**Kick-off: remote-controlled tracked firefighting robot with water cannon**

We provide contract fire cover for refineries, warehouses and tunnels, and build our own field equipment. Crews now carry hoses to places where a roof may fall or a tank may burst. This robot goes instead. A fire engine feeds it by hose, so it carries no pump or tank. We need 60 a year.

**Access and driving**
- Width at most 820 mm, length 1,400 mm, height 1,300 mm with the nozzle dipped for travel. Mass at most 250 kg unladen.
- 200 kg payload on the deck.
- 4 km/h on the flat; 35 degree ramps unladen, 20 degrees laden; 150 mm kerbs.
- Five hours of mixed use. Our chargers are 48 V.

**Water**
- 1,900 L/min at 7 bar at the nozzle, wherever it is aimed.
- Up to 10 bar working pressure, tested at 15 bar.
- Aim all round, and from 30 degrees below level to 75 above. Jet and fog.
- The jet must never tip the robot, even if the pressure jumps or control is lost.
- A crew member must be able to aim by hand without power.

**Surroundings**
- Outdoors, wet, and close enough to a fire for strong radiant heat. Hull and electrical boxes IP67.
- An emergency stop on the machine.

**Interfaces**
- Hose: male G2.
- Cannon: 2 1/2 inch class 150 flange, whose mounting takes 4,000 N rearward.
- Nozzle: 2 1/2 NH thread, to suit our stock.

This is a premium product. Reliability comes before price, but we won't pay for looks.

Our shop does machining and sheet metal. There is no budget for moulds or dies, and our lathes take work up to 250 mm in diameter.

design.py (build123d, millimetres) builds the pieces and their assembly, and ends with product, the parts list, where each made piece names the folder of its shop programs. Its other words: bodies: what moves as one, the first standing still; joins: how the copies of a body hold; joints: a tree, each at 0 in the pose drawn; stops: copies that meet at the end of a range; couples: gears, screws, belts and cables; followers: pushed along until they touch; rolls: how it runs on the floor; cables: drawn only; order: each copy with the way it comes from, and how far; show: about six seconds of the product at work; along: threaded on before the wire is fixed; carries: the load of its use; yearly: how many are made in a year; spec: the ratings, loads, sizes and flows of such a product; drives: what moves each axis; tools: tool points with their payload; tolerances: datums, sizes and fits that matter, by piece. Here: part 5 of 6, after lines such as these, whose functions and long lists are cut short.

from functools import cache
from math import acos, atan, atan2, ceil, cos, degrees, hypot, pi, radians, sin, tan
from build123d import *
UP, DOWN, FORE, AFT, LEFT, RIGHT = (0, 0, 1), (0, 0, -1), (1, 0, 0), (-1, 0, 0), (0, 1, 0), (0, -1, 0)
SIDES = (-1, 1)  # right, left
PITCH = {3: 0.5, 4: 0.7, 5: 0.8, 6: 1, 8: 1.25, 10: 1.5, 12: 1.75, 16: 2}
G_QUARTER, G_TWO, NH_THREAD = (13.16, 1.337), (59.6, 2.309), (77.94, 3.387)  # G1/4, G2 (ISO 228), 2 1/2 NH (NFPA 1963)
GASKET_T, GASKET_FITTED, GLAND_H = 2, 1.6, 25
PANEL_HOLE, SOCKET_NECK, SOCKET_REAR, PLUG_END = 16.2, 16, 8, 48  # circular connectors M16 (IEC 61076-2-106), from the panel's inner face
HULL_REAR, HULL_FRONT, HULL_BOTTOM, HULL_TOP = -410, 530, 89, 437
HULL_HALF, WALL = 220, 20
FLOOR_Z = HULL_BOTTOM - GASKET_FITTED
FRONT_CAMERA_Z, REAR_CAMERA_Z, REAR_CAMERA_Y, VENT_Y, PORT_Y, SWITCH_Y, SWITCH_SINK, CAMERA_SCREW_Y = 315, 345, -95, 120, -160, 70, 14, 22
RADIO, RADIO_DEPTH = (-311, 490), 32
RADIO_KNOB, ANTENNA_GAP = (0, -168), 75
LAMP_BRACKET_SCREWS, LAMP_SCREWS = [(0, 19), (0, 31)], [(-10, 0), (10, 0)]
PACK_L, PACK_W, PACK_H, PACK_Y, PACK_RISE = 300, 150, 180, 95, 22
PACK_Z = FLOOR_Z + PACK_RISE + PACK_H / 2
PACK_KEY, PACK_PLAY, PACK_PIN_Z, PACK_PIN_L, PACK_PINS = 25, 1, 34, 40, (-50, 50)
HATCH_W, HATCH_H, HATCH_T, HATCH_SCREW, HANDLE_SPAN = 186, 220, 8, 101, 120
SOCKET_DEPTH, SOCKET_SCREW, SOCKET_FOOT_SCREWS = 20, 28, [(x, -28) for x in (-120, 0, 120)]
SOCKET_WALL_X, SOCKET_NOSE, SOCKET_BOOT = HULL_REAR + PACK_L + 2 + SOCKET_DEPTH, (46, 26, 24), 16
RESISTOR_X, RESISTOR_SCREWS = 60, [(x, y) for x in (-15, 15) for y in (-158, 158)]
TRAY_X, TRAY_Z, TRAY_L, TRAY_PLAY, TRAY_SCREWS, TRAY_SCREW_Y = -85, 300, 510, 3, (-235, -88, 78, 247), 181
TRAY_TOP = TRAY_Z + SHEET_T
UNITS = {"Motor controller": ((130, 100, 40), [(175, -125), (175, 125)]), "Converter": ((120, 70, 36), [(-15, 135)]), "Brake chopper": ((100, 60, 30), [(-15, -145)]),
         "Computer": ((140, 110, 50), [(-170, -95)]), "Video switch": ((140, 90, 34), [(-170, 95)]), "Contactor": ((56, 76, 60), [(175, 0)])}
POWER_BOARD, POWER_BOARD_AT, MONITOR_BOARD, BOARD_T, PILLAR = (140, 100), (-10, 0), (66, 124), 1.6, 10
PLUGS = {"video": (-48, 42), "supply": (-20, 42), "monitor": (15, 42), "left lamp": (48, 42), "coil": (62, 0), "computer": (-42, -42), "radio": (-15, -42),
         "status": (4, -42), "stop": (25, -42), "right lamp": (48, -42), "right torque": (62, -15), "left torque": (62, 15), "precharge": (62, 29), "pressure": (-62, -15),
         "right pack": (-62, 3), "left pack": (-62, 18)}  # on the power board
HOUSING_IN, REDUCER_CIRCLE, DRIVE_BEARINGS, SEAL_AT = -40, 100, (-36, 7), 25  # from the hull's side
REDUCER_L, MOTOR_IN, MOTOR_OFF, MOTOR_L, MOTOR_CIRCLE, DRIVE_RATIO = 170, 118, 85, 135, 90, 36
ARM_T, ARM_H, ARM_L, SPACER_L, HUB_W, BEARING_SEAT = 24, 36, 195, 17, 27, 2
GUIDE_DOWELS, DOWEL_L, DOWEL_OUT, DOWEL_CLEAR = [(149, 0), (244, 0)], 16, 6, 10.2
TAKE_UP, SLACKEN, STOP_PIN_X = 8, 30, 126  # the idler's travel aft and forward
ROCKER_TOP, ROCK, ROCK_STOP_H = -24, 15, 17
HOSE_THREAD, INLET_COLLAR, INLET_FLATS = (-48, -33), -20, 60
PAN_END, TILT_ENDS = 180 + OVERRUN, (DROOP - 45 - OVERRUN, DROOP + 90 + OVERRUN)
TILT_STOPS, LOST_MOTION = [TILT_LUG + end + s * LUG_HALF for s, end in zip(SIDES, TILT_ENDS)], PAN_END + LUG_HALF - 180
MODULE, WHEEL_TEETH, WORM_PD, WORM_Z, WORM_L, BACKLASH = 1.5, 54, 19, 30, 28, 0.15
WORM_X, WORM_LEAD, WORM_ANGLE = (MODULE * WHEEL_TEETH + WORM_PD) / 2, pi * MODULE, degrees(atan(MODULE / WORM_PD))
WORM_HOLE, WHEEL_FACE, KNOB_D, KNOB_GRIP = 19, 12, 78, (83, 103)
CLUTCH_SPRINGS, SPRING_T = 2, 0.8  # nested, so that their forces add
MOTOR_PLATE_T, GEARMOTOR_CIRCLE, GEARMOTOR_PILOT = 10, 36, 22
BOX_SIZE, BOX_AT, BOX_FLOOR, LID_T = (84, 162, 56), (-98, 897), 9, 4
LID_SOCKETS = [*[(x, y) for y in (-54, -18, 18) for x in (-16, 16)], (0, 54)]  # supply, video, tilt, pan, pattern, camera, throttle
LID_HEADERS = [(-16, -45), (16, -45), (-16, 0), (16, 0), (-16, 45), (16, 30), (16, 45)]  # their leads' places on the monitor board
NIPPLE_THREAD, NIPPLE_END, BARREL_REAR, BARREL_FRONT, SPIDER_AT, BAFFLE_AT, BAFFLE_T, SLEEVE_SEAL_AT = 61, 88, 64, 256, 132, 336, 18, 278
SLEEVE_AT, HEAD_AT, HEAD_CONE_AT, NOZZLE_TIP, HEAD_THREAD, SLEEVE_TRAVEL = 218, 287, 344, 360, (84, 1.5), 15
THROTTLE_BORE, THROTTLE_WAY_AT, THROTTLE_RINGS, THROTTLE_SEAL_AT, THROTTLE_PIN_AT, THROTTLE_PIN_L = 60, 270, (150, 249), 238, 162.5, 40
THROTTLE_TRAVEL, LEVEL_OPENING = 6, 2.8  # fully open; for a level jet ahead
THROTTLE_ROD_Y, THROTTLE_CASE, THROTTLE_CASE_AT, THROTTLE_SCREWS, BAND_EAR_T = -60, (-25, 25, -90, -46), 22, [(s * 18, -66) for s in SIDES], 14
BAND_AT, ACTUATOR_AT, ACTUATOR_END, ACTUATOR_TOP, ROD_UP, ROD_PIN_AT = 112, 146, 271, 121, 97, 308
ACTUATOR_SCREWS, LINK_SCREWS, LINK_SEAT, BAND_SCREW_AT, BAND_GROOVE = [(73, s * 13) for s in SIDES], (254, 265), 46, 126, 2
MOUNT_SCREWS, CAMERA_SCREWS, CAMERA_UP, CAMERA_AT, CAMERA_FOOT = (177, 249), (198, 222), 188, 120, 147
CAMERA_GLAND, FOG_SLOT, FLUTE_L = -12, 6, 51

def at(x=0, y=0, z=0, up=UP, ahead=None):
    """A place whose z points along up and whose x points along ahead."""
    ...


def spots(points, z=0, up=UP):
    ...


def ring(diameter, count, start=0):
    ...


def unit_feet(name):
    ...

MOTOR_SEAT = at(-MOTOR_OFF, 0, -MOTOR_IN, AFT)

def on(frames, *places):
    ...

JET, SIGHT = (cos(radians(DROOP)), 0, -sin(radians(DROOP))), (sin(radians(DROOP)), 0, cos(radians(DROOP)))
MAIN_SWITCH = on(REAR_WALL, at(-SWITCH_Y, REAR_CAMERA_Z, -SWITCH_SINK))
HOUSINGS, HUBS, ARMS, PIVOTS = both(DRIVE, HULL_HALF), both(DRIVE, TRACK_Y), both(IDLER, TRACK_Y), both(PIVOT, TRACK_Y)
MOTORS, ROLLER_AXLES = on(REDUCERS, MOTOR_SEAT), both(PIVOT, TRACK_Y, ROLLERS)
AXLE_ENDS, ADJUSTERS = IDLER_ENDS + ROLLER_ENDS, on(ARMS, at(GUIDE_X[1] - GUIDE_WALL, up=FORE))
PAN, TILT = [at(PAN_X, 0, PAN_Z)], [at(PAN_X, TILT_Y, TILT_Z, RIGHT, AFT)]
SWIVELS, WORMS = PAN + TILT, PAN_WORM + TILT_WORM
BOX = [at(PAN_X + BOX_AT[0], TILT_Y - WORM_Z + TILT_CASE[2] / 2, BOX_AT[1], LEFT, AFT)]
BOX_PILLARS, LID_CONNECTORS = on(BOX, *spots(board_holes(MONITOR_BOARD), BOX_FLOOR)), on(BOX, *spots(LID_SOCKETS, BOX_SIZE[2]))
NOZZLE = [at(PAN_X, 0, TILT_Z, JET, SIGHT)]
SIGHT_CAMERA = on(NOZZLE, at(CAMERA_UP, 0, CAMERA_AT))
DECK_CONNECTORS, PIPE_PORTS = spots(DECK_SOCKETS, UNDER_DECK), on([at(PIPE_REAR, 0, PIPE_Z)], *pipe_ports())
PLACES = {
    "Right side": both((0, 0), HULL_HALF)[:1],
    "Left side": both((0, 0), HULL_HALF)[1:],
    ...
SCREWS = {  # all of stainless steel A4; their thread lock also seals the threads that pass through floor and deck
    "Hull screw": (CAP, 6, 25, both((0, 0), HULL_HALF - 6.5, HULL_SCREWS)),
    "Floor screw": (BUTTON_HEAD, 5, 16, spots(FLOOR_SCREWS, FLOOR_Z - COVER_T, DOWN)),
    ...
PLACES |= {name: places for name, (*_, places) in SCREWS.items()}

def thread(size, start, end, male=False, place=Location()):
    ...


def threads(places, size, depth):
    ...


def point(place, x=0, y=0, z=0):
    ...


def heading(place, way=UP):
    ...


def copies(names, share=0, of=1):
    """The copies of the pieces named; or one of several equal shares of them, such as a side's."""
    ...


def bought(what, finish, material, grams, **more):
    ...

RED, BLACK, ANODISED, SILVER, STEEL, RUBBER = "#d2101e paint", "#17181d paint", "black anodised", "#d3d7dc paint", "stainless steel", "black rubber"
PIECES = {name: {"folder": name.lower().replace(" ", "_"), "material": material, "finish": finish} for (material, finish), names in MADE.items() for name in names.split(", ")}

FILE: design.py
MADE_THREADS = {
    "Radio housing": threads(spots([RADIO_KNOB], RADIO_DEPTH), 8, 11),
    "Radio knob": [thread(8, -2.5, -12, True)],
    "Idler arm": threads([at(ARM_L, up=FORE)], 12, 22),
    "Adjuster": [thread(12, -71, -12, True), thread(12, 11, 42, True)],
    "Pipe socket": [thread(G_TWO, 0, 20)],
    "Inlet": [thread(G_TWO, *HOSE_THREAD, True), thread(G_TWO, 5, 19, True)],
    "Outlet nipple": [thread(NH_THREAD, NIPPLE_THREAD, NIPPLE_END, True)],
    "Barrel": [thread(NH_THREAD, BARREL_REAR, NIPPLE_END - 2)],
    "Sleeve": [thread(HEAD_THREAD, HEAD_AT + 3, HEAD_AT + 17, True)],
    "Nozzle head": [thread(HEAD_THREAD, HEAD_AT, HEAD_AT + 16)],
}
for name, planned in MADE_THREADS.items():
    PIECES[name]["threads"] = planned
PIECES |= {name: {"bought": f"{standard} M{size}x{length} with thread lock", "finish": STEEL, "material": "stainless steel 316"} for name, (standard, size, length, _) in SCREWS.items()}
for name, what in {"Lock nut": "ISO4032 M12", "Flange nut": "ISO4032 M16", "Flange washer": "ISO7089 M16", "Block dowel": f"ISO2338 10x{DOWEL_L}",
                   "Hull dowel": f"ISO2338 6x{DOWEL_L}", "Pack pin": f"ISO2338 10x{PACK_PIN_L}", "Latch pin": "ISO2338 10x22"}.items():
    PIECES[name] = {"bought": what, "finish": STEEL, "material": "stainless steel 316"}
for panel in ("Deck", "Lid"):  # each pair is coded for its own lead; the plugs are wired after the leads have passed the motors' glands
    PIECES[f"{panel} socket"] = bought("keyed circular panel socket M16, rear-mounted, 7 A, IP67", "nickel", "brass", 14, threads=[thread((16, 0.75), 0, SOCKET_NECK, True)])
    PIECES[f"{panel} socket nut"] = bought("panel nut M16x0.75", "nickel", "brass", 4, threads=[thread((16, 0.75), 0, 3)])
    PIECES[f"{panel} connector"] = bought("keyed circular cable connector M16 with cable grip, 7 A, IP67", "black plastic", "PA6", 18, threads=[thread((16, 0.75), 10, SOCKET_NECK)])
for name, kind, finish, reach in (("Lamp gland", "swivel elbow", BLACK, WALL), ("Deck gland", "straight", "nickel", 8), ("Camera gland", "ribbed", "nickel", 8), ("Motor gland", "straight", BLACK, 8)):
    material, grams = ("PA6", 8) if finish == BLACK else ("brass", 24)
    PIECES[name] = bought(f"{kind} cable gland M16x1.5, thread {reach} long, for cables of 5 to 10, IP68", finish, material, grams, threads=[thread((16, 1.5), 0, -reach, True)])

DRIVE_MOTOR = "brushless motor 48 V 600 W 3000 rpm 1.9 N m with Hall sensors, encoder, thermistor and spring-applied brake 6 N m (coil 24 V, 0.83 A)"
REDUCER = "right-angle planetary reducer 36:1, size 115, hollow keyed output 30"
GEARMOTOR = "DC gear motor 42 mm 24 V 45 W 216 rpm 1.8 N m with sealed shaft, suppression capacitors and battery-free multiturn absolute encoder (CANopen)"
ACTUATOR = "linear actuator 24 V 12 W 300 N, stroke 15, self-locking, with potentiometer and end switches, IP67"
THROTTLE_DRIVE = "fail-safe linear actuator 24 V 10 W 800 N, stroke 10, 2 mm/s, with position sensor (CANopen) and capacitors that run it out when supply or bus fails, IP67"
SOCKET = "blind-mate power socket with floating insert, finger-safe, two poles 100 A and four signal contacts"
STOP = "emergency stop button 22 mm, latching, two NC contacts 60 V 6 A, IP67"
BREAKER = "rotary main switch 22 mm with circuit breaker 10 A 60 V DC, IP67"
LAMP, SIGHT_UNIT, TWIN_VALVE = "LED work lamp 24 V 20 W 1750 lm, IP67", "bullet camera 80 mm 24 V 5 W, IP67", "twin ball valve G1/4, 25 bar"
PIECES |= {
    "Track": bought("rubber track 130 x 72 x 35 with steel cores and cords, tread with friction of 0.8 on dry concrete", "#3b3e44 rubber", "rubber NR", 12000),
    "Drive motor": bought(DRIVE_MOTOR, BLACK, "steel", 2500),
    "Drive rotor": bought(DRIVE_MOTOR, "steel", "steel", 1200),
    "Drive brake": bought(DRIVE_MOTOR, "dark grey paint", "steel", 1100),
    "Reducer": bought(REDUCER, "grey paint", "steel", 6500, threads=threads(spots(ring(REDUCER_CIRCLE, 4, 45)), 8, 16) + threads(on([MOTOR_SEAT], *spots(ring(MOTOR_CIRCLE, 4, 45))), 6, 14)),
    "Reducer output": bought(REDUCER, "steel", "steel", 700),
    "Reducer input": bought(REDUCER, "steel", "steel", 300),
    "Drive bearing inner": bought("ball bearing 6207-2RS 35 x 72 x 17", "steel", "steel", 110),
    "Drive bearing outer": bought("ball bearing 6207-2RS 35 x 72 x 17", "steel", "steel", 180),
    "Wheel bearing inner": bought("double-row ball bearing 3204-2RS 20 x 47 x 20.6, clearance C3", STEEL, STEEL, 60),
    "Wheel bearing outer": bought("double-row ball bearing 3204-2RS 20 x 47 x 20.6, clearance C3", "blackened steel", STEEL, 100),
    "Swivel bearing inner": bought("angular-contact ball bearing 71913 AC-2RS 65 x 90 x 13, 25 degrees, stainless 440C", STEEL, STEEL, 80),
    "Swivel bearing outer": bought("angular-contact ball bearing 71913 AC-2RS 65 x 90 x 13, 25 degrees, stainless 440C", STEEL, STEEL, 120),
    "Worm bearing inner": bought("double-row ball bearing 3001-2RS 12 x 28 x 12", STEEL, STEEL, 11),
    "Worm bearing outer": bought("double-row ball bearing 3001-2RS 12 x 28 x 12", STEEL, STEEL, 20),
    "Tail bearing inner": bought("ball bearing 6801-2RS 12 x 21 x 5", STEEL, STEEL, 2),
    "Tail bearing outer": bought("ball bearing 6801-2RS 12 x 21 x 5", STEEL, STEEL, 4),
    "Worm wheel": bought("throated worm wheel of CuSn12, module 1.5, 54 teeth, for centres of 50, bored 65 H7 with keyway", "bronze", "phosphor bronze", 240),
    "Worm circlip": bought("circlip DIN 471 12 x 1", STEEL, "stainless spring steel 301", 0.6, flexible=True),
    "Worm seal": bought("double-lip shaft seal 12 x 19 x 5", RUBBER, "rubber FKM", 2),
    "Stop screw": bought("dog-point set screw ISO 4028 M8 x 16 with thread lock", STEEL, "stainless steel 316", 5, threads=[thread(8, 4.2, 16, True)]),
    "Guide ring": bought("split guide ring 67 x 70 x 5.5 of filled PTFE", "dark grey plastic", "PTFE", 4, flexible=True),
    "Throttle guide ring": bought("split guide ring 57 x 60 x 5.5 of filled PTFE", "dark grey plastic", "PTFE", 3, flexible=True),
    "Throttle pin": bought("pull dowel ISO 8733 6 m6 x 40", STEEL, STEEL, 8),
    "Clutch bush": bought("plain bush 16 x 18 x 12 of acetal", "white plastic", "acetal (POM)", 1),
    "Clutch washer": bought("thrust washer 16.2 x 30 x 1.5 of oiled sintered bronze", "bronze", "sintered bronze", 5),
    "Clutch spring": bought("disc spring DIN 2093 C 31.5 x 16.3 x 0.8", STEEL, "stainless spring steel 301", 3.6, flexible=True),
    "Clutch circlip": bought("circlip DIN 471 16 x 1", STEEL, "stainless spring steel 301", 0.8, flexible=True),
    "Cap ring": bought("circlip DIN 471 62 x 2", STEEL, "stainless spring steel 301", 13, flexible=True),
    "Seam sealant": bought("polyurethane sealant, gunned into the seam", "#d2101e plastic", "TPU", 10),
    "Wheel circlip": bought("circlip DIN 472 47 x 1.75", STEEL, "stainless spring steel 301", 7, flexible=True),
    "Swivel circlip": bought("circlip DIN 471 65 x 2.5", STEEL, "stainless spring steel 301", 18, flexible=True),
    "Hub key": bought("parallel key DIN 6885 A 8 x 7 x 63", STEEL, STEEL, 27),
    "Reducer key": bought("parallel key DIN 6885 A 8 x 7 x 36", "steel", "steel C45", 15),
    "Swivel key": bought("parallel key DIN 6885-3 B 8 x 5 x 25", STEEL, STEEL, 7),
    "Stop pin": bought("grooved pin ISO 8740 6 x 28", STEEL, STEEL, 6),
    "Link pin": bought("grooved pin ISO 8740 6 x 45", STEEL, STEEL, 10),
    "Sealing washer": bought("bonded sealing washer M8, 8.7 x 14 x 1", STEEL, STEEL, 1),
    "Shaft seal": bought("double-lip shaft seal 40 x 55 x 8", RUBBER, "rubber FKM", 12),
    "Housing O-ring": {"bought": "ORING 115x3", "material": "rubber NBR"},
    "Base O-ring": {"bought": "ORING 60x3", "material": "rubber EPDM"},
    "Sleeve O-ring": {"bought": "ORING 65x3", "material": "rubber EPDM"},
    "Swivel O-ring": {"bought": "ORING 60x3", "material": "rubber EPDM"},
    "Retainer O-ring": {"bought": "ORING 70x2", "material": "rubber NBR"},
    "Throttle O-ring": {"bought": "ORING 55x3", "material": "rubber EPDM"},
    "Cap O-ring": {"bought": "ORING 64x2", "material": "rubber EPDM"},
    "Inlet gasket": bought("flat gasket 46 x 60 x 2", RUBBER, "rubber EPDM", 3),
    "Nozzle gasket": bought("hose gasket 2 1/2 NH, 65.1 x 81 x 4.8", RUBBER, "rubber EPDM", 10),
    "Grommet": bought("grommet for a hole of 30", RUBBER, "rubber EPDM", 4),
    "Cable tie": bought("double-loop cable tie 4.8 x 400", "white plastic", "PA6", 2, flexible=True),
    "Eye bolt": bought("eye bolt DIN 580 M10", STEEL, STEEL, 90, threads=[thread(10, 0, -17, True)]),
    "Radio": bought("mesh radio 2.4 GHz 24 V 10 W with two antenna leads", "aluminium", "aluminium", 150),
    "Antenna": bought("stub antenna 50 mm, 2.4 GHz, with bulkhead mount M16", BLACK, "glass fibre", 40, threads=[thread((16, 1.5), 0, -16, True)]),
    "Stop switch": bought(STOP, "#8c0c14 plastic", "PA6", 45, threads=[thread((22, 1.5), 0, -18, True)]),
    "Switch nut": bought("ring nut M22x1.5", "black plastic", "PA6", 3, threads=[thread((22, 1.5), 0, 6)]),
    "Stop button": bought(STOP, "#e8222c plastic", "PA6", 12),
    "Main switch": bought(BREAKER, "black plastic", "PA6", 60, threads=[thread((22, 1.5), 0, -18, True)]),
    "Main switch knob": bought(BREAKER, "black plastic", "PA6", 8),
    "Status lamp": bought("panel LED 8 mm 24 V 0.5 W, IP67", "chrome", "brass", 10, threads=[thread(8, 0, -24, True)]),
    "Lamp": bought(LAMP, BLACK, "aluminium", 480, threads=threads(spots(LAMP_SCREWS, 0, DOWN), 5, 11)),
    "Lamp lens": bought(LAMP, "clear", "PC", 12),
    "Driving camera": bought("bulkhead camera 24 V 3 W, IP67", BLACK, "aluminium", 110),
    "Vent": bought("membrane vent M12x1.5", STEEL, STEEL, 15, threads=[thread((12, 1.5), 0, -10, True)]),
    "Blanking plug": bought("blanking plug M16x1.5 with O-ring", "nickel", "brass", 40, threads=[thread((16, 1.5), 0, -8, True)]),
    "Pressure transmitter": bought("pressure transmitter 0 to 16 bar, G1/4, 4 to 20 mA, with M12 lead, IP67", STEEL, "stainless steel 316", 70, threads=[thread(G_QUARTER, 0, -7.5, True)]),
    "Brake resistor": bought("aluminium-clad braking resistor 2 ohm, 600 W on its heat sink, with thermal switch", "aluminium", "aluminium", 1100),
    "Service port": bought("RJ45 bulkhead socket with cap, IP67", "black plastic", "PA6", 25, threads=[thread((16, 1.5), 0, -26, True)]),
    "Handle": bought("bow handle 120 mm", BLACK, "aluminium", 120, threads=threads([at(0, s * HANDLE_SPAN / 2, 0, DOWN) for s in SIDES], 6, 14)),
    "Hand screw": bought("star knob screw M6x20", "black plastic", STEEL, 22, threads=[thread(6, 0, -20, True)]),
    "Battery": bought("lithium-ion battery pack 48 V 27 Ah with protection circuit (BMS) on CAN, thermistor, fuse, ideal diode, pilot input and charging socket", "dark grey paint", "aluminium", 9800),
    "Battery socket": bought(SOCKET, "black plastic", "PA6", 90, threads=threads([at(s * SOCKET_SCREW, 0, 0, DOWN) for s in SIDES], 4, 9)),
    "Socket contact": bought(SOCKET, "brass", "brass", 18),
    "Signal contact": bought(SOCKET, "brass", "brass", 2),
    "Pillar": bought("hexagon spacer M3 x 10", "brass", "brass", 2, threads=[thread(3, 0, PILLAR)]),
    "Box pillar": bought("hexagon spacer M3 x 10 with stud", "brass", "brass", 2, threads=[thread(3, 0, -5, True), thread(3, PILLAR, PILLAR - 6)]),
    "Power board": {"folder": "power_board", "material": "FR4", "finish": "green plastic"},
    "Monitor board": {"folder": "monitor_board", "material": "FR4", "finish": "green plastic"},
    "Pipe elbow": bought("butt-weld elbow 2 inch schedule 10, long radius", STEEL, "stainless steel 316", 480),
    "Inlet elbow": bought("butt-weld elbow 2 inch schedule 10, 45 degrees", STEEL, "stainless steel 316", 270),
    "Valve body": bought(TWIN_VALVE, "chrome", "brass", 300, threads=[thread(G_QUARTER, 0, -7.5, True)]),
    "Valve handle": bought(TWIN_VALVE, "#e8304e paint", "brass", 40),
    "Spray jet": bought("full-cone spray nozzle G1/4", "brass", "brass", 25, threads=[thread(G_QUARTER, 0, -7.5, True)]),
    "Hose union": bought("crimped hose end G1/4", STEEL, STEEL, 35, threads=[thread(G_QUARTER, 0, -7.5, True)]),
    "Deck rail": bought("accessory rail MIL-STD-1913, 260 long", BLACK, "aluminium", 95),
    "Grease nipple": bought("grease nipple DIN 71412 M6", STEEL, STEEL, 3, threads=[thread(6, 0, -5, True)]),
    "Gearmotor": bought(GEARMOTOR, "steel", "steel", 600, threads=threads(spots(ring(GEARMOTOR_CIRCLE, 4)), 3, 8)),
    "Gearmotor shaft": bought(GEARMOTOR, "steel", "steel", 20),
    "Axis encoder": bought(GEARMOTOR, "black plastic", "aluminium", 70),
    "Actuator": bought(ACTUATOR, BLACK, "aluminium", 620, threads=threads(spots(ACTUATOR_SCREWS, ACTUATOR_AT, DOWN), 5, 13) + threads([at(ACTUATOR_TOP, 0, z, FORE) for z in MOUNT_SCREWS], 5, 10)),
    "Actuator rod": bought(ACTUATOR, BLACK, "aluminium", 90),
    "Throttle actuator": bought(THROTTLE_DRIVE, BLACK, "aluminium", 480, threads=threads(spots(THROTTLE_SCREWS, BAND_AT), 5, 13)),
    "Throttle rod": bought(THROTTLE_DRIVE, STEEL, STEEL, 70),
    "Nozzle camera": bought(SIGHT_UNIT, BLACK, "aluminium", 750, threads=threads([at(CAMERA_FOOT - CAMERA_UP, 0, z - CAMERA_AT, AFT) for z in CAMERA_SCREWS], 5, 9) + [thread((16, 1.5), 0, 12, place=at(CAMERA_GLAND))]),
    "Camera window": bought(SIGHT_UNIT, "clear", "glass", 15),
}
for name, what, finish, grams in (("Motor controller", "brushless motor controller 48 V 50 A with CAN, encoder input, brake output and safe torque off", "#2a56a0 paint", 650),
                                  ("Brake chopper", "brake chopper 57 V 30 A with CAN", "aluminium", 300),
                                  ("Converter", "DC converter 48 V to 24 V 360 W", "aluminium", 480), ("Computer", "vehicle computer 24 V 15 W with CAN, Ethernet and tilt sensor", BLACK, 800),
                                  ("Video switch", "video encoder with Ethernet switch 24 V 8 W", "grey paint", 400), ("Contactor", "contactor 100 A with mirror contact, coil 24 V 6 W", "black plastic", 350)):
    PIECES[name] = bought(what, finish, "aluminium", grams, threads=threads(spots(unit_feet(name), 0, DOWN), 4, 9))

# Bodies and joints

BODIES = {
    "frame": ["Right side-1"],
    "stop button": ["Stop button-1"],
    "main switch": ["Main switch knob-1"],
    "turret": copies("Pan housing, Riser, Return bend, Tilt housing, Retainer, Retainer O-ring, Retainer screw, Swivel bearing outer, Bearing spacer, Stop screw, Grease nipple, "
                     "Backing ring, Worm bearing outer, Tail bearing outer, Worm seal, Gearmotor, Axis encoder, Gearmotor screw, Lid socket, Lid socket nut, Lid connector, "
                     "Block screw, Pan motor case, Pan motor cap, Cap O-ring, Cap ring, Pan case lid, Pan lid screw, Tilt motor plate, Tilt motor case, Tilt case screw, Tilt case gasket, Tilt case lid, Tilt lid screw, "
                     "Control box, Box screw, Box pillar, Monitor board, Control gasket, Control lid, Box lid screw, Motor gland, Cable tie") + copies("Board screw", 1, 2),
    "nozzle": copies("Tilt spigot, Outlet elbow, Outlet nipple, Nozzle gasket, Barrel, Spider, Stem, Baffle, Spider screw, Baffle screw, Throttle O-ring, Throttle guide ring, Actuator band, Band screw, Actuator, "
                     "Throttle actuator, Throttle screw, Actuator screw, Camera mount, Camera shoe, Shoe screw, Mount screw, Nozzle camera, Camera window, Camera screw, Camera gland")
    + copies("Swivel bearing inner, Swivel key, Stop ring, Worm wheel, Swivel shim, Swivel circlip, Swivel O-ring", 1, 2),
    "pan stop": ["Stop ring-1"],
    "throttle": copies("Throttle, Throttle collar, Throttle pin, Throttle rod, Sleeve O-ring, Guide ring"),
    "sleeve": copies("Sleeve, Nozzle head, Sleeve link, Link screw, Link pin, Actuator rod"),
}


def joint(name, kind, carrier, place, axis, moves=None, **more):
    return {"name": name, "type": kind, "on": carrier, "moves": moves or name, "at": point(place), "axis": axis, **more}

JOINTS = [
    joint("pan", "hinge", "frame", PAN[0], UP, "turret", range=[-PAN_END, PAN_END]),
    joint("pan stop", "hinge", "frame", PLACES["Stop ring"][0], UP, range=[-LOST_MOTION, LOST_MOTION]),
    joint("tilt", "hinge", "turret", TILT[0], RIGHT, "nozzle", range=list(TILT_ENDS)),
    joint("pattern", "slide", "nozzle", NOZZLE[0] * at(z=SLEEVE_SEAL_AT), JET, "sleeve", range=[0, SLEEVE_TRAVEL]),
    joint("throttle", "slide", "nozzle", NOZZLE[0] * at(z=THROTTLE_SEAL_AT), heading(NOZZLE[0], DOWN), range=[0, THROTTLE_TRAVEL]),
    joint("stop button", "slide", "frame", PLACES["Stop button"][0], LEFT, range=[0, 4]),
    joint("main switch", "hinge", "frame", MAIN_SWITCH[0], AFT, range=[0, 90], holds_by=["Main switch-1", "Main switch knob-1"]),
]
COUPLES, FOLLOWERS = [], [{"joint": "pan stop", "between": ["Stop ring-1", "Stop screw-1"], "pushed": True}]
STOPS = [{"joint": "pan", "at": s * PAN_END, "between": ["Stop ring-1", "Swivel key-1"]} for s in SIDES]
STOPS += [{"joint": "tilt", "at": end, "between": ["Stop ring-2", f"Stop screw-{k + 2}"]} for k, end in enumerate(TILT_ENDS)]
STOPS += [{"joint": "throttle", "at": end, "between": ["Throttle-1", stop]} for end, stop in ((0, "Baffle-1"), (THROTTLE_TRAVEL, "Barrel-1"))]
DRIVES = [
    {"joint": "pan", "by": ["Gearmotor-1", "Gearmotor shaft-1"], "rated": 38, "peak": 46, "speed": 24},
    {"joint": "tilt", "by": ["Gearmotor-2", "Gearmotor shaft-2"], "rated": 38, "peak": 46, "speed": 10},
    {"joint": "pattern", "by": ["Actuator-1", "Actuator rod-1"], "rated": 300, "peak": 400, "speed": 5},
    {"joint": "throttle", "by": ["Throttle actuator-1", "Throttle rod-1"], "rated": 800, "peak": 800, "speed": 2},  # water at 10 bar and the seals ask 650 N to open it
]
for i, name in enumerate(("pan", "tilt")):
    BODIES[f"{name} worm"] = copies("Worm, Worm bearing inner, Worm circlip, Tail bearing inner, Knob hub, Knob screw, Clutch washer, Clutch spring, Clutch circlip, Gearmotor shaft", i, 2)
    BODIES[f"{name} knob"] = copies("Override knob, Clutch bush", i, 2)
    JOINTS.append(joint(f"{name} worm", "hinge", "turret", WORMS[i], heading(WORMS[i])))
    JOINTS.append(joint(f"{name} knob", "hinge", f"{name} worm", WORMS[i] * at(z=KNOB_GRIP[0]), heading(WORMS[i]), holds_by=copies("Clutch spring", i, 2)[:1] + copies("Override knob", i, 2)))
    COUPLES.append({"follows": f"{name} worm", "drive": name, "ratio": WHEEL_TEETH, "between": copies("Worm, Worm wheel", i, 2)})
for i, side in enumerate(("right", "left")):
    BODIES |= {
        f"{side} drive": copies("Drive shaft, Seal sleeve, Drive bearing inner, Hub key, Reducer key, Reducer output, Hub, Sprocket, Hub spacer, Drive wheel, Hub cap, Outer wheel screw, Inner wheel screw, Hub cap screw", i, 2),
        f"{side} rotor": copies("Drive rotor, Reducer input", i, 2),
        f"{side} tensioner": copies("Idler arm, Stop pin, Idler axle, Idler cap, Idler cap screw", i, 2) + copies("Axle spacer, Wheel bearing inner", i, 6),
        f"{side} adjuster": copies("Adjuster", i, 2),
        f"{side} lock nut": copies("Lock nut", i, 2),
        f"{side} bogie": copies("Rocker, Pivot bush, Roller axle, Roller cap, Roller screw", i, 2) + copies("Axle spacer, Wheel bearing inner", i + 1, 3),
        f"{side} spray valve": copies("Valve handle", i, 2),
    }
    JOINTS += [
        joint(f"{side} drive", "hinge", "frame", HOUSINGS[i], LEFT),
        joint(f"{side} rotor", "hinge", "frame", MOTORS[i], AFT),
        joint(f"{side} adjuster", "hinge", "frame", ADJUSTERS[i], AFT, range=[360 * end / PITCH[12] for end in (-TAKE_UP, SLACKEN)], after={f"{side} lock nut": 180}),
        joint(f"{side} lock nut", "screw", f"{side} adjuster", ADJUSTERS[i], FORE, range=[0, 180], pitch=PITCH[12]),  # half a turn frees it; it can be run right off
        joint(f"{side} tensioner", "slide", "frame", ARMS[i], FORE, range=[-TAKE_UP, SLACKEN]),
        joint(f"{side} bogie", "hinge", "frame", PIVOTS[i], LEFT, range=[-ROCK, ROCK], holds_by="load"),
        joint(f"{side} spray valve", "hinge", "frame", PLACES["Valve handle"][i], UP, range=[0, 90], holds_by=["Valve body-1", f"Valve handle-{i + 1}"]),
    ]
    COUPLES += [
        {"follows": f"{side} rotor", "drive": f"{side} drive", "ratio": SIDES[i] * DRIVE_RATIO, "between": copies("Reducer input, Reducer output", i, 2), "unit": True},
        {"follows": f"{side} tensioner", "drive": f"{side} adjuster", "ratio": PITCH[12] / 360, "between": copies("Idler arm, Adjuster", i, 2)},
    ]
    STOPS += [{"joint": f"{side} bogie", "at": end, "between": copies("Rocker, Bogie bracket", i, 2)} for end in (-ROCK, ROCK)]
    STOPS += [{"joint": f"{side} tensioner", "at": end, "between": copies("Stop pin, Tensioner cover", i, 2)} for end in (-TAKE_UP, SLACKEN)]
    FOLLOWERS.append({"joint": f"{side} bogie", "between": [copies("Roller", i, 2)[0], f"Track-{i + 1}"], "toward": -1})
    DRIVES.append({"joint": f"{side} drive", "by": copies("Drive motor, Drive rotor", i, 2), "rated": 64, "peak": 190, "speed": 498, "brake": True})
    wheels = [(f"{side} {end} idler", "tensioner", 2 * i + k, f"Idler wheel-{2 * i + k + 1}") for k, end in enumerate(("outer", "inner"))]
    wheels += [(f"{side} roller {k + 1}", "bogie", 4 * i + k + 4, f"Roller-{4 * i + k + 1}") for k in range(4)]
    for name, carrier, end, wheel in wheels:
        BODIES[name] = [wheel] + copies("Wheel bearing outer, Wheel circlip", end, 12)
        JOINTS.append(joint(name, "hinge", f"{side} {carrier}", PLACES["Wheel bearing outer"][end], LEFT))
        COUPLES.append({"follows": name, "drive": f"{side} drive", "between": [wheel, f"Sprocket-{i + 1}"], "belt": f"Track-{i + 1}"})


def joined(first, second, how):
    """Joins each copy of the first piece to its share of the second's copies."""
    many, few = copies(first), copies(second)
    return [[copy, few[i * len(few) // len(many)], how] for i, copy in enumerate(many)]


JOINS = [join for first, second, how in (
    ("Main pipe", "Pipe elbow", "weld"), ("Pipe flange", "Pipe elbow", "weld"), ("Inlet elbow", "Main pipe", "weld"), ("Pipe socket", "Inlet elbow", "weld"), ("Valve boss", "Main pipe", "weld"),
    ("Jet boss", "Spray rail", "weld"), ("Rail plug", "Spray rail", "solder"),
    ("Riser", "Pan housing", "weld"), ("Backing ring", "Riser", "weld"), ("Return bend", "Riser", "weld"), ("Return bend", "Tilt housing", "weld"),
    ("Tilt spigot", "Outlet elbow", "weld"), ("Outlet nipple", "Outlet elbow", "weld"),
    ("Pivot bush", "Rocker", "press"), ("Stop pin", "Idler arm", "press"), ("Latch pin", "Latch", "press"), ("Link pin", "Sleeve link", "press"), ("Link pin", "Actuator rod", "press"),
    ("Spider", "Barrel", "press"), ("Block dowel", "Tensioner block", "press"), ("Pack pin", "Pack stop", "press"),
    ("Tail bearing outer", "Pan housing, Tilt housing", "press"), ("Worm seal", "Pan housing, Tilt housing", "press"),
    ("Shaft seal", "Bearing housing", "press"), ("Drive bearing inner", "Drive shaft", "press"), ("Worm bearing inner", "Worm", "press"),
    ("Wheel bearing outer", "Idler wheel, Roller", "press"), ("Throttle pin", "Throttle collar", "press"), ("Clutch bush", "Override knob", "press"),
    ("Seal sleeve", "Drive shaft", "glue"),  # with retaining compound, which seals the seat too
    ("Hatch gasket", "Hatch", "glue"), ("Radio gasket", "Radio housing", "glue"), ("Tilt case gasket", "Tilt motor case", "glue"), ("Control gasket", "Control box", "glue"),
) for join in joined(first, second, how)] + [["Cable tie-2", "Pan housing-1", "tie"]]
CROSS_PIECES = ("Rear plate", "Tail bar", "Front plate", "Glacis", "Chin bar")
JOINS += joined("Hull dowel", ", ".join(2 * CROSS_PIECES), "press")
JOINS += [join for first, second in (
    *[(bar, side) for bar in CROSS_PIECES for side in ("Right side", "Left side")],
    ("Seam sealant", "Chin bar, Glacis, Tail bar"), ("Seam sealant", "Front plate, Front plate, Rear plate"),
    ("Saddle", "Deck"), ("Rail clamp", "Deck"), ("Deck rail", "Deck"), ("Radio housing", "Right side"), ("Button guard", "Right side"), ("Driving camera", "Front plate, Rear plate"),
    ("Pan motor case", "Pan housing"), ("Tilt motor plate", "Tilt housing"), ("Tilt motor case", "Tilt motor plate"), ("Control box", "Tilt motor case"),
) for join in joined(first, second, "glue")]

# Sizes that are held closer than their process usually is
TOLERANCES = {name: {"general": "ISO 2768-mK", "datums": [[22, 0, BEARING_SEAT], [0, 0, HUB_W / 2]], "features": [{"at": [0, 0, HUB_W / 2], "size": [-0.013, 0.014], "ra": 0.8}]}
              for name in ("Roller", "Idler wheel")}

# Order of assembly


def put(names, travel, way=UP, share=0, of=1):
    """Steps that bring copies in from a direction of their own frame. Several names are the parts of one unit."""
    steps = {}
    for k, unit in enumerate(zip(*[copies(name, share, of) for name in names.split(", ")])):
        name, _, number = unit[0].rpartition("-")
        direction = heading(PLACES[name][int(number) - 1], way)
        steps.setdefault(k if len(unit) > 1 else tuple(direction), {"put": [], "from": direction, "travel": travel})["put"] += unit
    return list(steps.values())


def screw_in(names, share=0, of=1):
    return [step for name in names.split(", ") for step in put(name, SCREWS[name][2] + 2, UP, share, of)]


def built_aside(name, way, travel, *steps):
    arrival = {"from": way, "travel": travel} if travel else {"path": way}
    return [{"group": name, "steps": sum(steps, [])}, {"put": [f"@{name}"], **arrival}]


def drive_steps(i, side, out):
    return [
        *built_aside(f"{side} drive unit", [[-20, 0, 0], [0, 0, -200]], None, put("Reducer, Reducer output, Reducer input", 50, UP, i, 2),
                     put("Drive motor, Drive rotor, Drive brake", 50, UP, i, 2), screw_in("Motor screw", i, 2)),
        *built_aside(f"{side} bearing unit", out, 120, put("Bearing housing", 50, UP, i, 2), put("Shaft seal", 80, DOWN, i, 2),
                     built_aside(f"{side} shaft", [-v for v in out], 180, put("Drive shaft", 50, UP, i, 2), put("Drive bearing inner, Drive bearing outer", 70, DOWN, 2 * i, 4),
                                 put("Drive bearing inner, Drive bearing outer", 120, UP, 2 * i + 1, 4), put("Seal sleeve", 105, UP, i, 2), put("Reducer key", 15, FORE, i, 2)),
                     put("Housing O-ring", 80, DOWN, i, 2)),
        *screw_in("Housing screw", i, 2), *put("Sealing washer", 30, UP, i, 2), *screw_in("Reducer screw", i, 2),
    ]


def wheel_steps(name, index, end):
    """A wheel takes its bearing and circlip, and follows its spacer onto the axle."""
    return put("Axle spacer", 45, UP, end, 12) + built_aside(
        f"{name.lower()} {index + 1}", heading(AXLE_ENDS[end]), 40, put(name, 30, UP, index, len(PLACES[name])),
        put("Wheel bearing inner, Wheel bearing outer", 30, UP, end, 12), put("Wheel circlip", 10, UP, end, 12))


def wheel_row_steps(i, inner):
    """The idler wheel and the two rollers on one side of a track's horns."""
    rollers = [step for k in (4 * i + inner, 4 * i + inner + 2) for step in wheel_steps("Roller", k, k + 4) + put("Roller cap", 15, UP, k, 8) + screw_in("Roller screw", k, 8)]
    return rollers, wheel_steps("Idler wheel", 2 * i + inner, 2 * i + inner) + put("Idler cap", 15, UP, 2 * i + inner, 4) + screw_in("Idler cap screw", 2 * i + inner, 4)


def running_gear_steps(i, side, out):
    inner_rollers, inner_idler = wheel_row_steps(i, True)
    return [
        *put("Bogie bracket", 40, UP, i, 2), *put("Bracket screw", 90, UP, i, 2),
        *built_aside(f"{side} bogie", out, 80, put("Rocker", 30, UP, i, 2), put("Pivot bush", 20, UP, i, 2), put("Roller axle", 70, UP, i, 2), inner_rollers),
        *put("Pivot pin", 60, UP, i, 2), *screw_in("Pivot screw", i, 2),
        *built_aside(f"{side} tensioner", out, 80, put("Tensioner guide", 30, UP, i, 2), put("Adjuster", 280, DOWN, i, 2), put("Idler arm", 180, AFT, i, 2), put("Stop pin", 35, UP, i, 2),
                     put("Tensioner cover", 20, UP, i, 2), screw_in("Guide screw", i, 2), put("Lock nut", 45, UP, i, 2), put("Idler axle", 70, UP, i, 2), inner_idler,
                     built_aside(f"{side} block", [-v for v in out], 30, put("Tensioner block", 30, DOWN, i, 2), put("Block dowel", 15, UP, i, 2))),
        *screw_in("Guide bolt", i, 2), *put("Hub key", 15, FORE, i, 2),
        *built_aside(f"{side} drive wheel", out, 120, put("Hub", 30, UP, i, 2), put("Sprocket", 50, (UP, DOWN)[i], i, 2), put("Hub spacer", 40, UP, i, 2), put("Drive wheel", 30, UP, i, 2),
                     screw_in("Outer wheel screw, Inner wheel screw", i, 2)),
        *put("Hub cap", 20, UP, i, 2), *screw_in("Hub cap screw", i, 2),
        # The endless track is hung over the drive wheel and, with the idler run forward, slid sideways onto the inner wheels; the outer ones follow
        {"put": copies("Track", i, 2), "in_place": "wound"}, *sum(wheel_row_steps(i, False), []),
    ]


def spindle_steps(i):
    """Retainer, bearings, stop ring, worm wheel, shim and seal go onto a swivel's spigot."""
    bearing = "Swivel bearing inner, Swivel bearing outer"
    return [*built_aside(f"retainer {i + 1}", heading(SWIVELS[i]), 80, put("Retainer", 20, UP, i, 2), put("Retainer O-ring", 10, UP, i, 2)),
            *put(bearing, 70, UP, 2 * i, 4), *put("Swivel key", 15, FORE, i, 2), *put("Stop ring", 60, UP, i, 2), *put("Worm wheel", 60, UP, i, 2), *put("Bearing spacer", 60, UP, i, 2),
            *put(bearing, 30, UP, 2 * i + 1, 4), *put("Swivel shim", 20, UP, i, 2), *put("Swivel circlip", 20, UP, i, 2), *put("Swivel O-ring", 12, UP, i, 2)]


def knob_steps(i):
    """The clutch is stacked on the bench, where a press holds its springs down for the circlip."""
    return built_aside(f"knob {i + 1}", heading(WORMS[i]), 45, put("Knob hub", 30, UP, i, 2), put("Clutch washer", 30, UP, 2 * i, 4), put("Override knob", 30, UP, i, 2),
                       put("Clutch bush", 30, UP, i, 2), *[put("Clutch spring", 20, UP, CLUTCH_SPRINGS * i + k, 2 * CLUTCH_SPRINGS) for k in range(CLUTCH_SPRINGS)],
                       put("Clutch washer", 20, UP, 2 * i + 1, 4), put("Clutch circlip", 15, UP, i, 2))


def worm_steps(i, name, plate):
    inward = heading(WORMS[i], DOWN)
    return [{**put("Worm", 135, DOWN, i, 2)[0], "lead": WORM_LEAD, "at": point(WORMS[i])}, *put("Worm bearing inner, Worm bearing outer", 25, DOWN, i, 2),
            *put("Worm circlip", 15, DOWN, i, 2), *put("Worm seal", 50, UP, i, 2),
            *built_aside(f"{name} motor", inward, 30, put(plate, 20), put("Gearmotor, Gearmotor shaft, Axis encoder", 40, DOWN, i, 2), screw_in("Gearmotor screw", i, 2)), *put("Block screw", 40, UP, i, 2)]


def above_jet(copy):
    name, _, number = copy.rpartition("-")
    return PLACES[name][int(number) - 1].position.dot(Vector(SIGHT))


MONITOR_STEPS = [
    put("Pan housing", 30), put("Riser", 30), put("Backing ring", 10), put("Return bend", 30), put("Tilt housing", 30, DOWN),
    put("Tail bearing inner, Tail bearing outer", 90, DOWN),
    built_aside("pan spindle", DOWN, 90, put("Column", 30), spindle_steps(0)),
    built_aside("tilt spindle", LEFT, 90, put("Tilt spigot", 30), put("Outlet elbow", 30, FORE), put("Outlet nipple", 30), spindle_steps(1)),
    screw_in("Retainer screw", 0, 2),
    [{"put": [copy], "path": [[0, 17, 0], [(30 if k < 3 else -30) * v for v in SIGHT], [0, 150, 0]]} for k, copy in enumerate(sorted(copies("Retainer screw", 1, 2), key=above_jet, reverse=True))],
    put("Stop screw", 18),
    worm_steps(1, "tilt", "Tilt motor plate"), put("Tilt motor case", 120, RIGHT), screw_in("Tilt case screw"),
    [{"put": [copy], "path": [[0, -2, 0], [-100, 0, 0]]} for copy in copies("Tilt case gasket, Tilt case lid")], screw_in("Tilt lid screw"),
    worm_steps(0, "pan", "Pan motor case"), built_aside("motor cap", RIGHT, 100, put("Pan motor cap", 30), put("Cap O-ring", 10)), put("Pan case lid", 120, DOWN), screw_in("Pan lid screw"),
    put("Cap ring", 120), knob_steps(0), knob_steps(1), screw_in("Knob screw"), put("Grease nipple", 10),
    built_aside("control box", LEFT, 120, put("Control box", 30), put("Box pillar", 50)),
    put("Box screw", 60), put("Monitor board", 50), put("Board screw", 50, UP, 1, 2), put("Control gasket", 10),
    built_aside("control lid", LEFT, 30, put("Control lid", 30), put("Lid socket", 20, DOWN), put("Lid socket nut", 15)), screw_in("Box lid screw"),
    put("Lid connector", 12), put("Motor gland", 12),
]
NOZZLE_STEPS = [
    put("Barrel", 30), built_aside("stem", heading(NOZZLE[0], DOWN), 270, put("Spider", 30), put("Stem", 30), screw_in("Spider screw")),
    put("Nozzle gasket", 35, DOWN), put("Actuator band", 245), put("Throttle guide ring", 200, UP, 0, 2), put("Throttle O-ring", 110), put("Throttle guide ring", 100, UP, 1, 2),
    built_aside("throttle", JET, 200, put("Throttle", 30), put("Throttle collar", 35, DOWN)), put("Baffle", 30), screw_in("Baffle screw"),
    put("Guide ring", 120, UP, 0, 2), put("Sleeve O-ring", 85), put("Guide ring", 30, UP, 1, 2),
    put("Sleeve", 140), put("Nozzle head", 70), put("Sleeve link", 30, FORE), screw_in("Link screw"),
]
SIGHT_STEPS = [  # once the nozzle is screwed home, band, throttle and sleeve are turned upright
    put("Band screw", 25), put("Throttle actuator, Throttle rod", 65, DOWN), screw_in("Throttle screw"), put("Throttle pin", 45),
    put("Actuator, Actuator rod", 40, FORE), screw_in("Actuator screw"), put("Link pin", 50), put("Camera mount", 30, FORE), screw_in("Mount screw"),
    built_aside("camera", SIGHT, 40, put("Nozzle camera, Camera window", 30), put("Camera shoe", 30, AFT), put("Camera screw", 45), put("Camera gland", 12)), screw_in("Shoe screw"),
]
ORDER = [
    *put("Right side", 30),
    *[step for k, name in enumerate(CROSS_PIECES) for step in built_aside(name.lower(), LEFT, 30, put(name, 30), *[put("Hull dowel", 15, UP, end + k, 10) for end in (0, 5)])],
    *[{"put": [copy], "from": LEFT, "travel": 30} for copy in copies("Crossmember")],
    # The cross pieces stand loose on their dowels until the left side is on
    *put("Left side", 30), *screw_in("Hull screw"), {"put": copies("Seam sealant"), "in_place": "poured"}, *put("Tray ledge", 20), *screw_in("Ledge screw"),
    *drive_steps(0, "right", RIGHT), *drive_steps(1, "left", LEFT),
    *built_aside("floor", DOWN, 180, put("Floor", 30), put("Battery skid", 30), put("Skid screw", 40), put("Brake resistor", 30), put("Resistor screw", 40),
                 built_aside("pack stop", UP, 50, put("Pack stop", 30), put("Pack pin", 20, DOWN)), screw_in("Pack stop screw"), put("Socket wall", 30), screw_in("Socket wall screw"),
                 [{"put": copies("Battery socket, Socket contact, Signal contact", i, 2), "from": AFT, "travel": 30} for i in range(2)], screw_in("Socket screw"), put("Floor gasket", 160)),
    *screw_in("Floor screw"), *put("Main switch, Main switch knob", 70), *put("Switch nut", 50, DOWN, 1, 2),
    *built_aside("electronics", UP, 160, put("Tray", 30), put("Grommet", 10), *[put(name, 40) for name in UNITS], screw_in("Unit screw"), put("Pillar", 20),
                 screw_in("Tray pillar screw"), put("Power board", 60), screw_in("Board screw", 0, 2)),
    *screw_in("Tray screw"), *put("Driving camera", 50), *screw_in("Driving camera screw"), *put("Vent", 15), *put("Service port", 30), *put("Eye bolt", 20),
    *built_aside("stop button", RIGHT, 60, put("Button guard", 30), put("Stop switch, Stop button", 80), put("Switch nut", 50, DOWN, 0, 2)), *screw_in("Guard screw"), *put("Status lamp", 30), *put("Lamp gland", 24),
    *put("Radio housing", 30), *put("Shield screw", 45), *put("Radio", 40), *put("Radio screw", 35), *put("Antenna", 20), *put("Radio gasket", 10), *put("Radio lid", 20), *screw_in("Radio lid screw"), *put("Radio knob", 15),
    *running_gear_steps(0, "right", RIGHT), *running_gear_steps(1, "left", LEFT),
    *put("Battery", 320, DOWN),
    *[step for i in range(2) for step in built_aside(f"hatch {i + 1}", AFT, 40, put("Hatch", 20, UP, i, 2), put("Handle", 20, UP, i, 2), screw_in("Handle screw", i, 2), put("Hatch gasket", 10, DOWN, i, 2))],
    *put("Hand screw", 25),
    *built_aside("deck", UP, 80, put("Deck", 30), put("Saddle", 30), screw_in("Saddle foot screw"), put("Deck gland", 12), put("Blanking plug", 12),
                 put("Deck socket", 20, DOWN), put("Deck socket nut", 15),
                 *[built_aside(f"spray rail {i + 1}", UP, 40, put("Spray rail", 30, UP, i, 2), put("Jet boss", 20, UP, i, 2), put("Rail plug", 15, UP, i, 2), put("Rail clamp", 240, DOWN, 2 * i, 4),
                               put("Rail clamp", 170, UP, 2 * i + 1, 4), screw_in("Clamp set screw", i, 2), put("Spray jet", 12, UP, i, 2), put("Hose union", 12, UP, i, 2)) for i in range(2)],
                 screw_in("Clamp foot screw"), put("Deck gasket", 20, DOWN)),
    *screw_in("Deck screw"), *put("Deck rail", 20), *screw_in("Beam screw, Rail screw"),
    *put("Pedestal foot", 35, LEFT), *put("Foot jaw", 10, RIGHT), *screw_in("Cross screw"),
    *built_aside("water module", UP, 80, put("Pedestal plate", 30), put("Pedestal post", 30), screw_in("Post screw"),
                 built_aside("ring", UP, 40, put("Pedestal ring", 30), screw_in("Flange bolt")), screw_in("Ring screw"),
                 built_aside("main pipe", UP, 140, put("Main pipe", 30), put("Pipe elbow", 30, FORE), put("Pipe flange", 30), put("Inlet elbow", 30, AFT), put("Pipe socket", 30, DOWN), put("Valve boss", 20), put("Pressure transmitter", 12),
                             put("Inlet gasket", 30, DOWN), put("Inlet", 30, DOWN), [{"put": copies("Valve body, Valve handle"), "from": UP, "travel": 15}]),
                 put("Flange gasket", 20), put("Monitor base", 30), put("Flange washer", 40), put("Flange nut", 40), put("Base O-ring", 15)),
    *screw_in("Foot screw"), *put("Saddle cap", 40), *screw_in("Saddle screw"),
    *[step for i, out in enumerate((RIGHT, LEFT)) for step in built_aside(f"lamp {i + 1}", out, 160, put("Lamp bracket", 30, UP, i, 2), put("Lamp, Lamp lens", 30, UP, i, 2), screw_in("Lamp screw", i, 2))],
    *screw_in("Lamp bracket screw"),
    *built_aside("monitor", UP, 80, *MONITOR_STEPS),
    *[step for i, out in enumerate((FORE, AFT)) for step in built_aside(f"latch {i + 1}", out, 30, put("Latch", 30, FORE, i, 2), put("Latch pin", 20, DOWN, i, 2))], *screw_in("Latch screw"),
    *built_aside("nozzle", JET, 40, *NOZZLE_STEPS), *sum(SIGHT_STEPS, []),
    *put("Deck connector", 12), {"put": copies("Cable tie"), "in_place": "tied"},
]

# Cables
# 48 V rail: two packs of 27 Ah, each with its own 60 A fuse, on 10 mm2 to the contactor and on to both motor controllers: 27 A rated, 80 A peak.
# Packs: each is charged through the socket in its rear face, on the bench or with its hatch off. A wire loop in the bay's socket bridges its pilot pins.
#   Its BMS reports charge, cell temperatures and warnings on CAN, by a pair to the power board; the computer warns the operator at 50 C, 10 K before a pack cuts out.
# Precharge: a relay and 47 ohm on the power board fill the controllers' capacitors (1.2 A, 0.5 s) before the contactor closes.
# Braking: the packs' poles take no current back, so above 57 V the chopper, on the controllers' side of the contactor, puts the 2 ohm resistor across the rail: 1,600 W,
#   more than both motors return. The computer reads the resistor's thermal switch through the chopper, and slows a long descent to 600 W.
# 24 V rail: the converter (15 A), fed ahead of the contactor through the main switch and its 10 A breaker, supplies the power board: 10.5 A in all, each branch on a fuse that resets itself.
# 3.3 V rail: the regulator on the monitor board, 0.1 A, for its controller, CAN driver and the actuator's potentiometer.
# Drive motors: a motor controller each (50 A); phases on 3 x 6 mm2; brake, encoder, Hall sensors and thermistor on the 12-core lead beside it.
# Stop button: one contact feeds the coils of the contactor and of the precharge and monitor relays; the other feeds both controllers' safe-torque-off inputs and brake outputs.
#   Each has its own fuse: 1 A for the 0.35 A of the coils, and 3 A, which holds 2.2 A at 60 C, for the 1.7 A of both brakes and inputs.
#   Either alone stops the tracks and closes the brakes. The computer reads both, and the contactor's mirror contact, and does not start again if they disagree.
# Pan motor, tilt motor and nozzle actuator: an H-bridge each on the monitor board, limited to 2.9 A (46 N m) at pan and tilt, and to 0.67 A (400 N) at the actuator.
#   The two absolute encoders (24 V, CAN) and the potentiometer return in the same cables; the board halts pan and tilt 3 degrees short of their stop screws.
# Throttle actuator: 24 V and CAN from the monitor board; it has its own driver. When the stop button, a fuse or the bus cuts it off, its capacitors shut the water in 3 s.
# Pressure transmitter: 4 to 20 mA from the power board, read by the computer for the recoil limit.
# Lamps and status lamp: switched on the power board by the computer, which leads the controllers and the monitor board by CAN.
# CAN: ended by 120 ohm on the power board and on the monitor board, so the hull's part works with the monitor unplugged; the bought units have no terminator switched in.
# Board plugs: on each board, headers of one series and pin count have the same pin-out, so a lead fits only where it does no harm.
# Three cameras, radio and service port: the video switch; the nozzle camera's cable is plugged through on the monitor board. There is no fan.


def cable(diameter, *stations, finish=RUBBER):
    """A station is (x, y, z) or (x, y, z, direction); a body's name holds for the stations that follow it."""
    body, run = "frame", []
    for station in stations:
        if isinstance(station, str):
            body = station
        else:
            run.append((body, Vector(*station[:3]), station[3:]))
    through = []
    for i, (body, spot, way) in enumerate(run):
        way = Vector(way[0]) if way else (run[i + 1][1] - spot).normalized() + (spot - run[i - 1][1]).normalized()
        through.append([body, [round(v, 2) for v in spot], [round(v, 3) for v in way.normalized()]])
    return {"d": diameter, "finish": finish, "through": through}


def gland(name, index, way):
    """The stations through a gland, outward (UP) or inward (DOWN)."""
    place = PLACES[name][index]
    return [(*point(place, z=z), heading(place, way)) for z in (-8, GLAND_H)[::way[2]]]


def plug(name, way=UP):
    return (*point(PLACES["Power board"][0], *PLUGS[name], BOARD_T), way)


def pole(side, pin, way=FORE):
    """The stations through a battery socket's boot, out from the contact for a pack's pin (FORE) or in to it (AFT)."""
    return [(SOCKET_WALL_X + x, side * PACK_Y + pin[0], PACK_Z + pin[1], way) for x in (0, SOCKET_BOOT)[::way[0]]]


def tied(index, side):
    """The lower tie swivels in the column's neck."""
    return (*point(PLACES["Cable tie"][index], -60, 5.3 * side, 2.4), UP)


def connector(place, z, way):
    return (*point(place, z=z), heading(place, way))


def into_box(index):
    return ["turret", connector(LID_CONNECTORS[index], PLUG_END, DOWN)]


def pigtail(index):
    """From a socket in the lid to its header, with a loop that lets the lid stand off while it is plugged in."""
    (x, y), top = LID_SOCKETS[index], BOX_SIZE[2] - SOCKET_REAR
    loop = [point(BOX[0], x + u, y + v, top - 9 - 2 * k) for k, (u, v) in enumerate(ring(26, 6)[:5])]
    return cable(3, "turret", connector(LID_CONNECTORS[index], -SOCKET_REAR, DOWN), *loop, (*point(PLACES["Monitor board"][0], *LID_HEADERS[index], BOARD_T), RIGHT))


PLUS, BACK = "red rubber", [-v for v in JET]
CABLES = [
    # to the monitor: supply with CAN, and video; their loops lie loose on the deck, and give the 195 that half a turn of the pan winds round the column
    cable(10, connector(DECK_CONNECTORS[0], PLUG_END, UP), (-72, 80, 540), (-112, 0, 572), (-150, -95, 525), (-135, -138, 472), (-80, -150, 452), (-10, -135, 461), (55, -108, 535), (118, -75, 606),
          (180, -30, 674), "turret", (236, 12, 737), tied(1, -1), (259, 62, 858, (0.3, 1, 0)), (280, 118, 856, LEFT), (247, 151, 851, AFT), (214, 118, 846, RIGHT), *into_box(0)),
    cable(10, connector(DECK_CONNECTORS[1], PLUG_END, UP), (-148, -62, 536), (-62, 8, 558), (-12, 62, 505), (70, 68, 482), (170, 75, 528), (208, 62, 590),
          (240, 78, 645), "turret", (262, 52, 692), tied(0, 1), tied(1, 1), (272, 68, 857, (0.4, 1, 0)), (292, 120, 856, LEFT), (246, 164, 850, AFT), (200, 118, 845, RIGHT), *into_box(1)),
    # on the monitor: tilt motor, pan motor, nozzle actuator, camera and throttle actuator, the last three with loops for the tilt
    cable(10, "turret", (255, -114, 928, RIGHT), *gland("Motor gland", 1, UP), (278, -212, 912), (335, -230, 903), (382, -190, 915), (385, -112, 925), (345, -52, 922), (318, 20, 904), (266, 84, 883, AFT), *into_box(2)),
    cable(10, "turret", (378, -72, 816, UP), *gland("Motor gland", 0, UP), (384, -70, 905), (352, -62, 938), (316, -28, 930), (300, 80, 908), (242, 108, 887), *into_box(3)),
    cable(8, "nozzle", (*point(NOZZLE[0], ROD_UP - 1, 0, ACTUATOR_AT - 26), BACK), (425, 22, 1048), (402, 86, 1016), "turret", (385, 128, 955), (325, 140, 925), (255, 102, 917), *into_box(4)),
    cable(10, "nozzle", (*point(SIGHT_CAMERA[0], CAMERA_GLAND, 0, 12), BACK), *gland("Camera gland", 0, UP), (424, 14, 1110), (394, 76, 1042), "turret", (372, 146, 978), (312, 170, 942), (225, 120, 920), *into_box(5)),
    cable(6, "nozzle", (*point(NOZZLE[0], 0, THROTTLE_CASE[2], THROTTLE_CASE_AT + 14), LEFT), "turret", (312, 160, 996), (255, 165, 978), (218, 105, 956), *into_box(6)),
    # inside the monitor's cases: the sockets' leads, and the motor leads' cores on their way to the motors' tails
    *[pigtail(index) for index in range(len(LID_SOCKETS))],
    cable(4, "turret", (255, -118, 928, LEFT), (255, -115.5, 916, DOWN), (257, -115, 870, DOWN), (260, -109, 848, (0, 0.6, -0.8))),
    cable(4, "turret", (378, -72, 816, DOWN), (376, -84, 803.8, RIGHT), (376, -152, 803.8, RIGHT), (372, -170, 799.4, (-0.3, -0.9, -0.3))),
    # inside the hull; the leads to the deck hang slack, so that it can be lifted to unplug them
    cable(7, plug("monitor"), (-55, 70, 392), (-15, 105, 402), (-35, 140, 398), (-66, 116, 404), connector(DECK_CONNECTORS[0], -SOCKET_REAR, UP)),
    cable(5, (-185, 65, 322, FORE), (-138, 25, 365), (-130, -50, 388), (-165, -88, 398), connector(DECK_CONNECTORS[1], -SOCKET_REAR, UP)),
    cable(5, plug("pressure"), (-190, 10, 385), (-260, 60, 388), (-315, 108, 398), *gland("Deck gland", 0, UP), (-305, 132, 500), (-270, 136, 506), connector(PLACES["Pressure transmitter"][0], 60, DOWN)),
    cable(4, plug("precharge"), (10, 20, 385), (55, 8, 394), (76, 0, 375, DOWN), finish=PLUS),  # a fused pair across the contactor
    cable(4, plug("precharge"), (10, 26, 388), (80, 14, 396), (104, 0, 375, DOWN), finish=PLUS),
    cable(8, (25, -150, 316, AFT), (-50, -150, 316, AFT)),  # plus and minus to the chopper, with CAN
    cable(8, (-65, -115, 318, LEFT), (-50, -93, 322), (-21, -78, TRAY_TOP + 4, DOWN), (-21, -78, TRAY_Z - 8, DOWN), (10, -110, 190), (RESISTOR_X, -135, FLOOR_Z + 30, DOWN)),  # on to the resistor
    cable(6, (76, 0, 375, UP), (40, 0, 406), (-200, 10, 404), (*point(MAIN_SWITCH[0], 5, 0, -50), AFT), finish=PLUS),  # to the main switch
    cable(4, (*point(MAIN_SWITCH[0], -5, 0, -50), FORE), (-260, 110, 372), (-120, 155, 380), (-70, 155, 339, DOWN), finish=PLUS),  # on to the converter
    cable(4, (25, 150, 325, AFT), (-40, 150, 325, AFT)),
    cable(7, (-150, 112, 339, UP), (-132, 77, 372), plug("supply", DOWN)),
    cable(6, (140, -75, 325, LEFT), (140, 75, 325, LEFT)),  # minus link
    cable(4, plug("coil"), (-5, 0, 345), (62, 0, 310, FORE)),
    cable(5, plug("stop"), (-85, -75, 372), (-120, -176, 383, RIGHT)),
    cable(3, plug("status"), (-125, -85, 365), (-200, -150, 384), (-211, -192, 384, RIGHT)),
    cable(6, plug("computer"), (-152, -62, 345), (-185, -80, 335, AFT)),
    cable(4, plug("video"), (-152, 75, 345), (-185, 100, 325, AFT)),
    cable(4, plug("radio"), (-140, -70, 378), (-280, -150, 372), (-307, -200, 366, RIGHT), (-307, -218, 366, RIGHT), (-307, -238, 398, UP)),
    cable(5, (-310, 50, 322, RIGHT), (-315, -20, 366), (-315, -200, 364, RIGHT), (-315, -215, 364, RIGHT), (-315, -239, 398, UP)),  # Ethernet to the radio
    cable(5, (-250, 50, 322, RIGHT), (-250, -40, 322, RIGHT)),  # to the computer
    cable(5, (-325, 70, 322, AFT), (-350, 30, 318), (-345, -120, 335), (HULL_REAR + 26, PORT_Y, REAR_CAMERA_Z, AFT)),  # to the service port
    cable(5, (-290, 50, 325, RIGHT), (-284, -38, 361), (-320, -88, 360), (HULL_REAR + 45, REAR_CAMERA_Y, REAR_CAMERA_Z, AFT)),
    cable(5, (-195, 130, 337, UP), (-150, 130, 372), (-60, 122, 372), (60, 72, 366), (130, 52, 380), (230, 20, 362), (HULL_FRONT - 45, 0, FRONT_CAMERA_Z, FORE)),
]
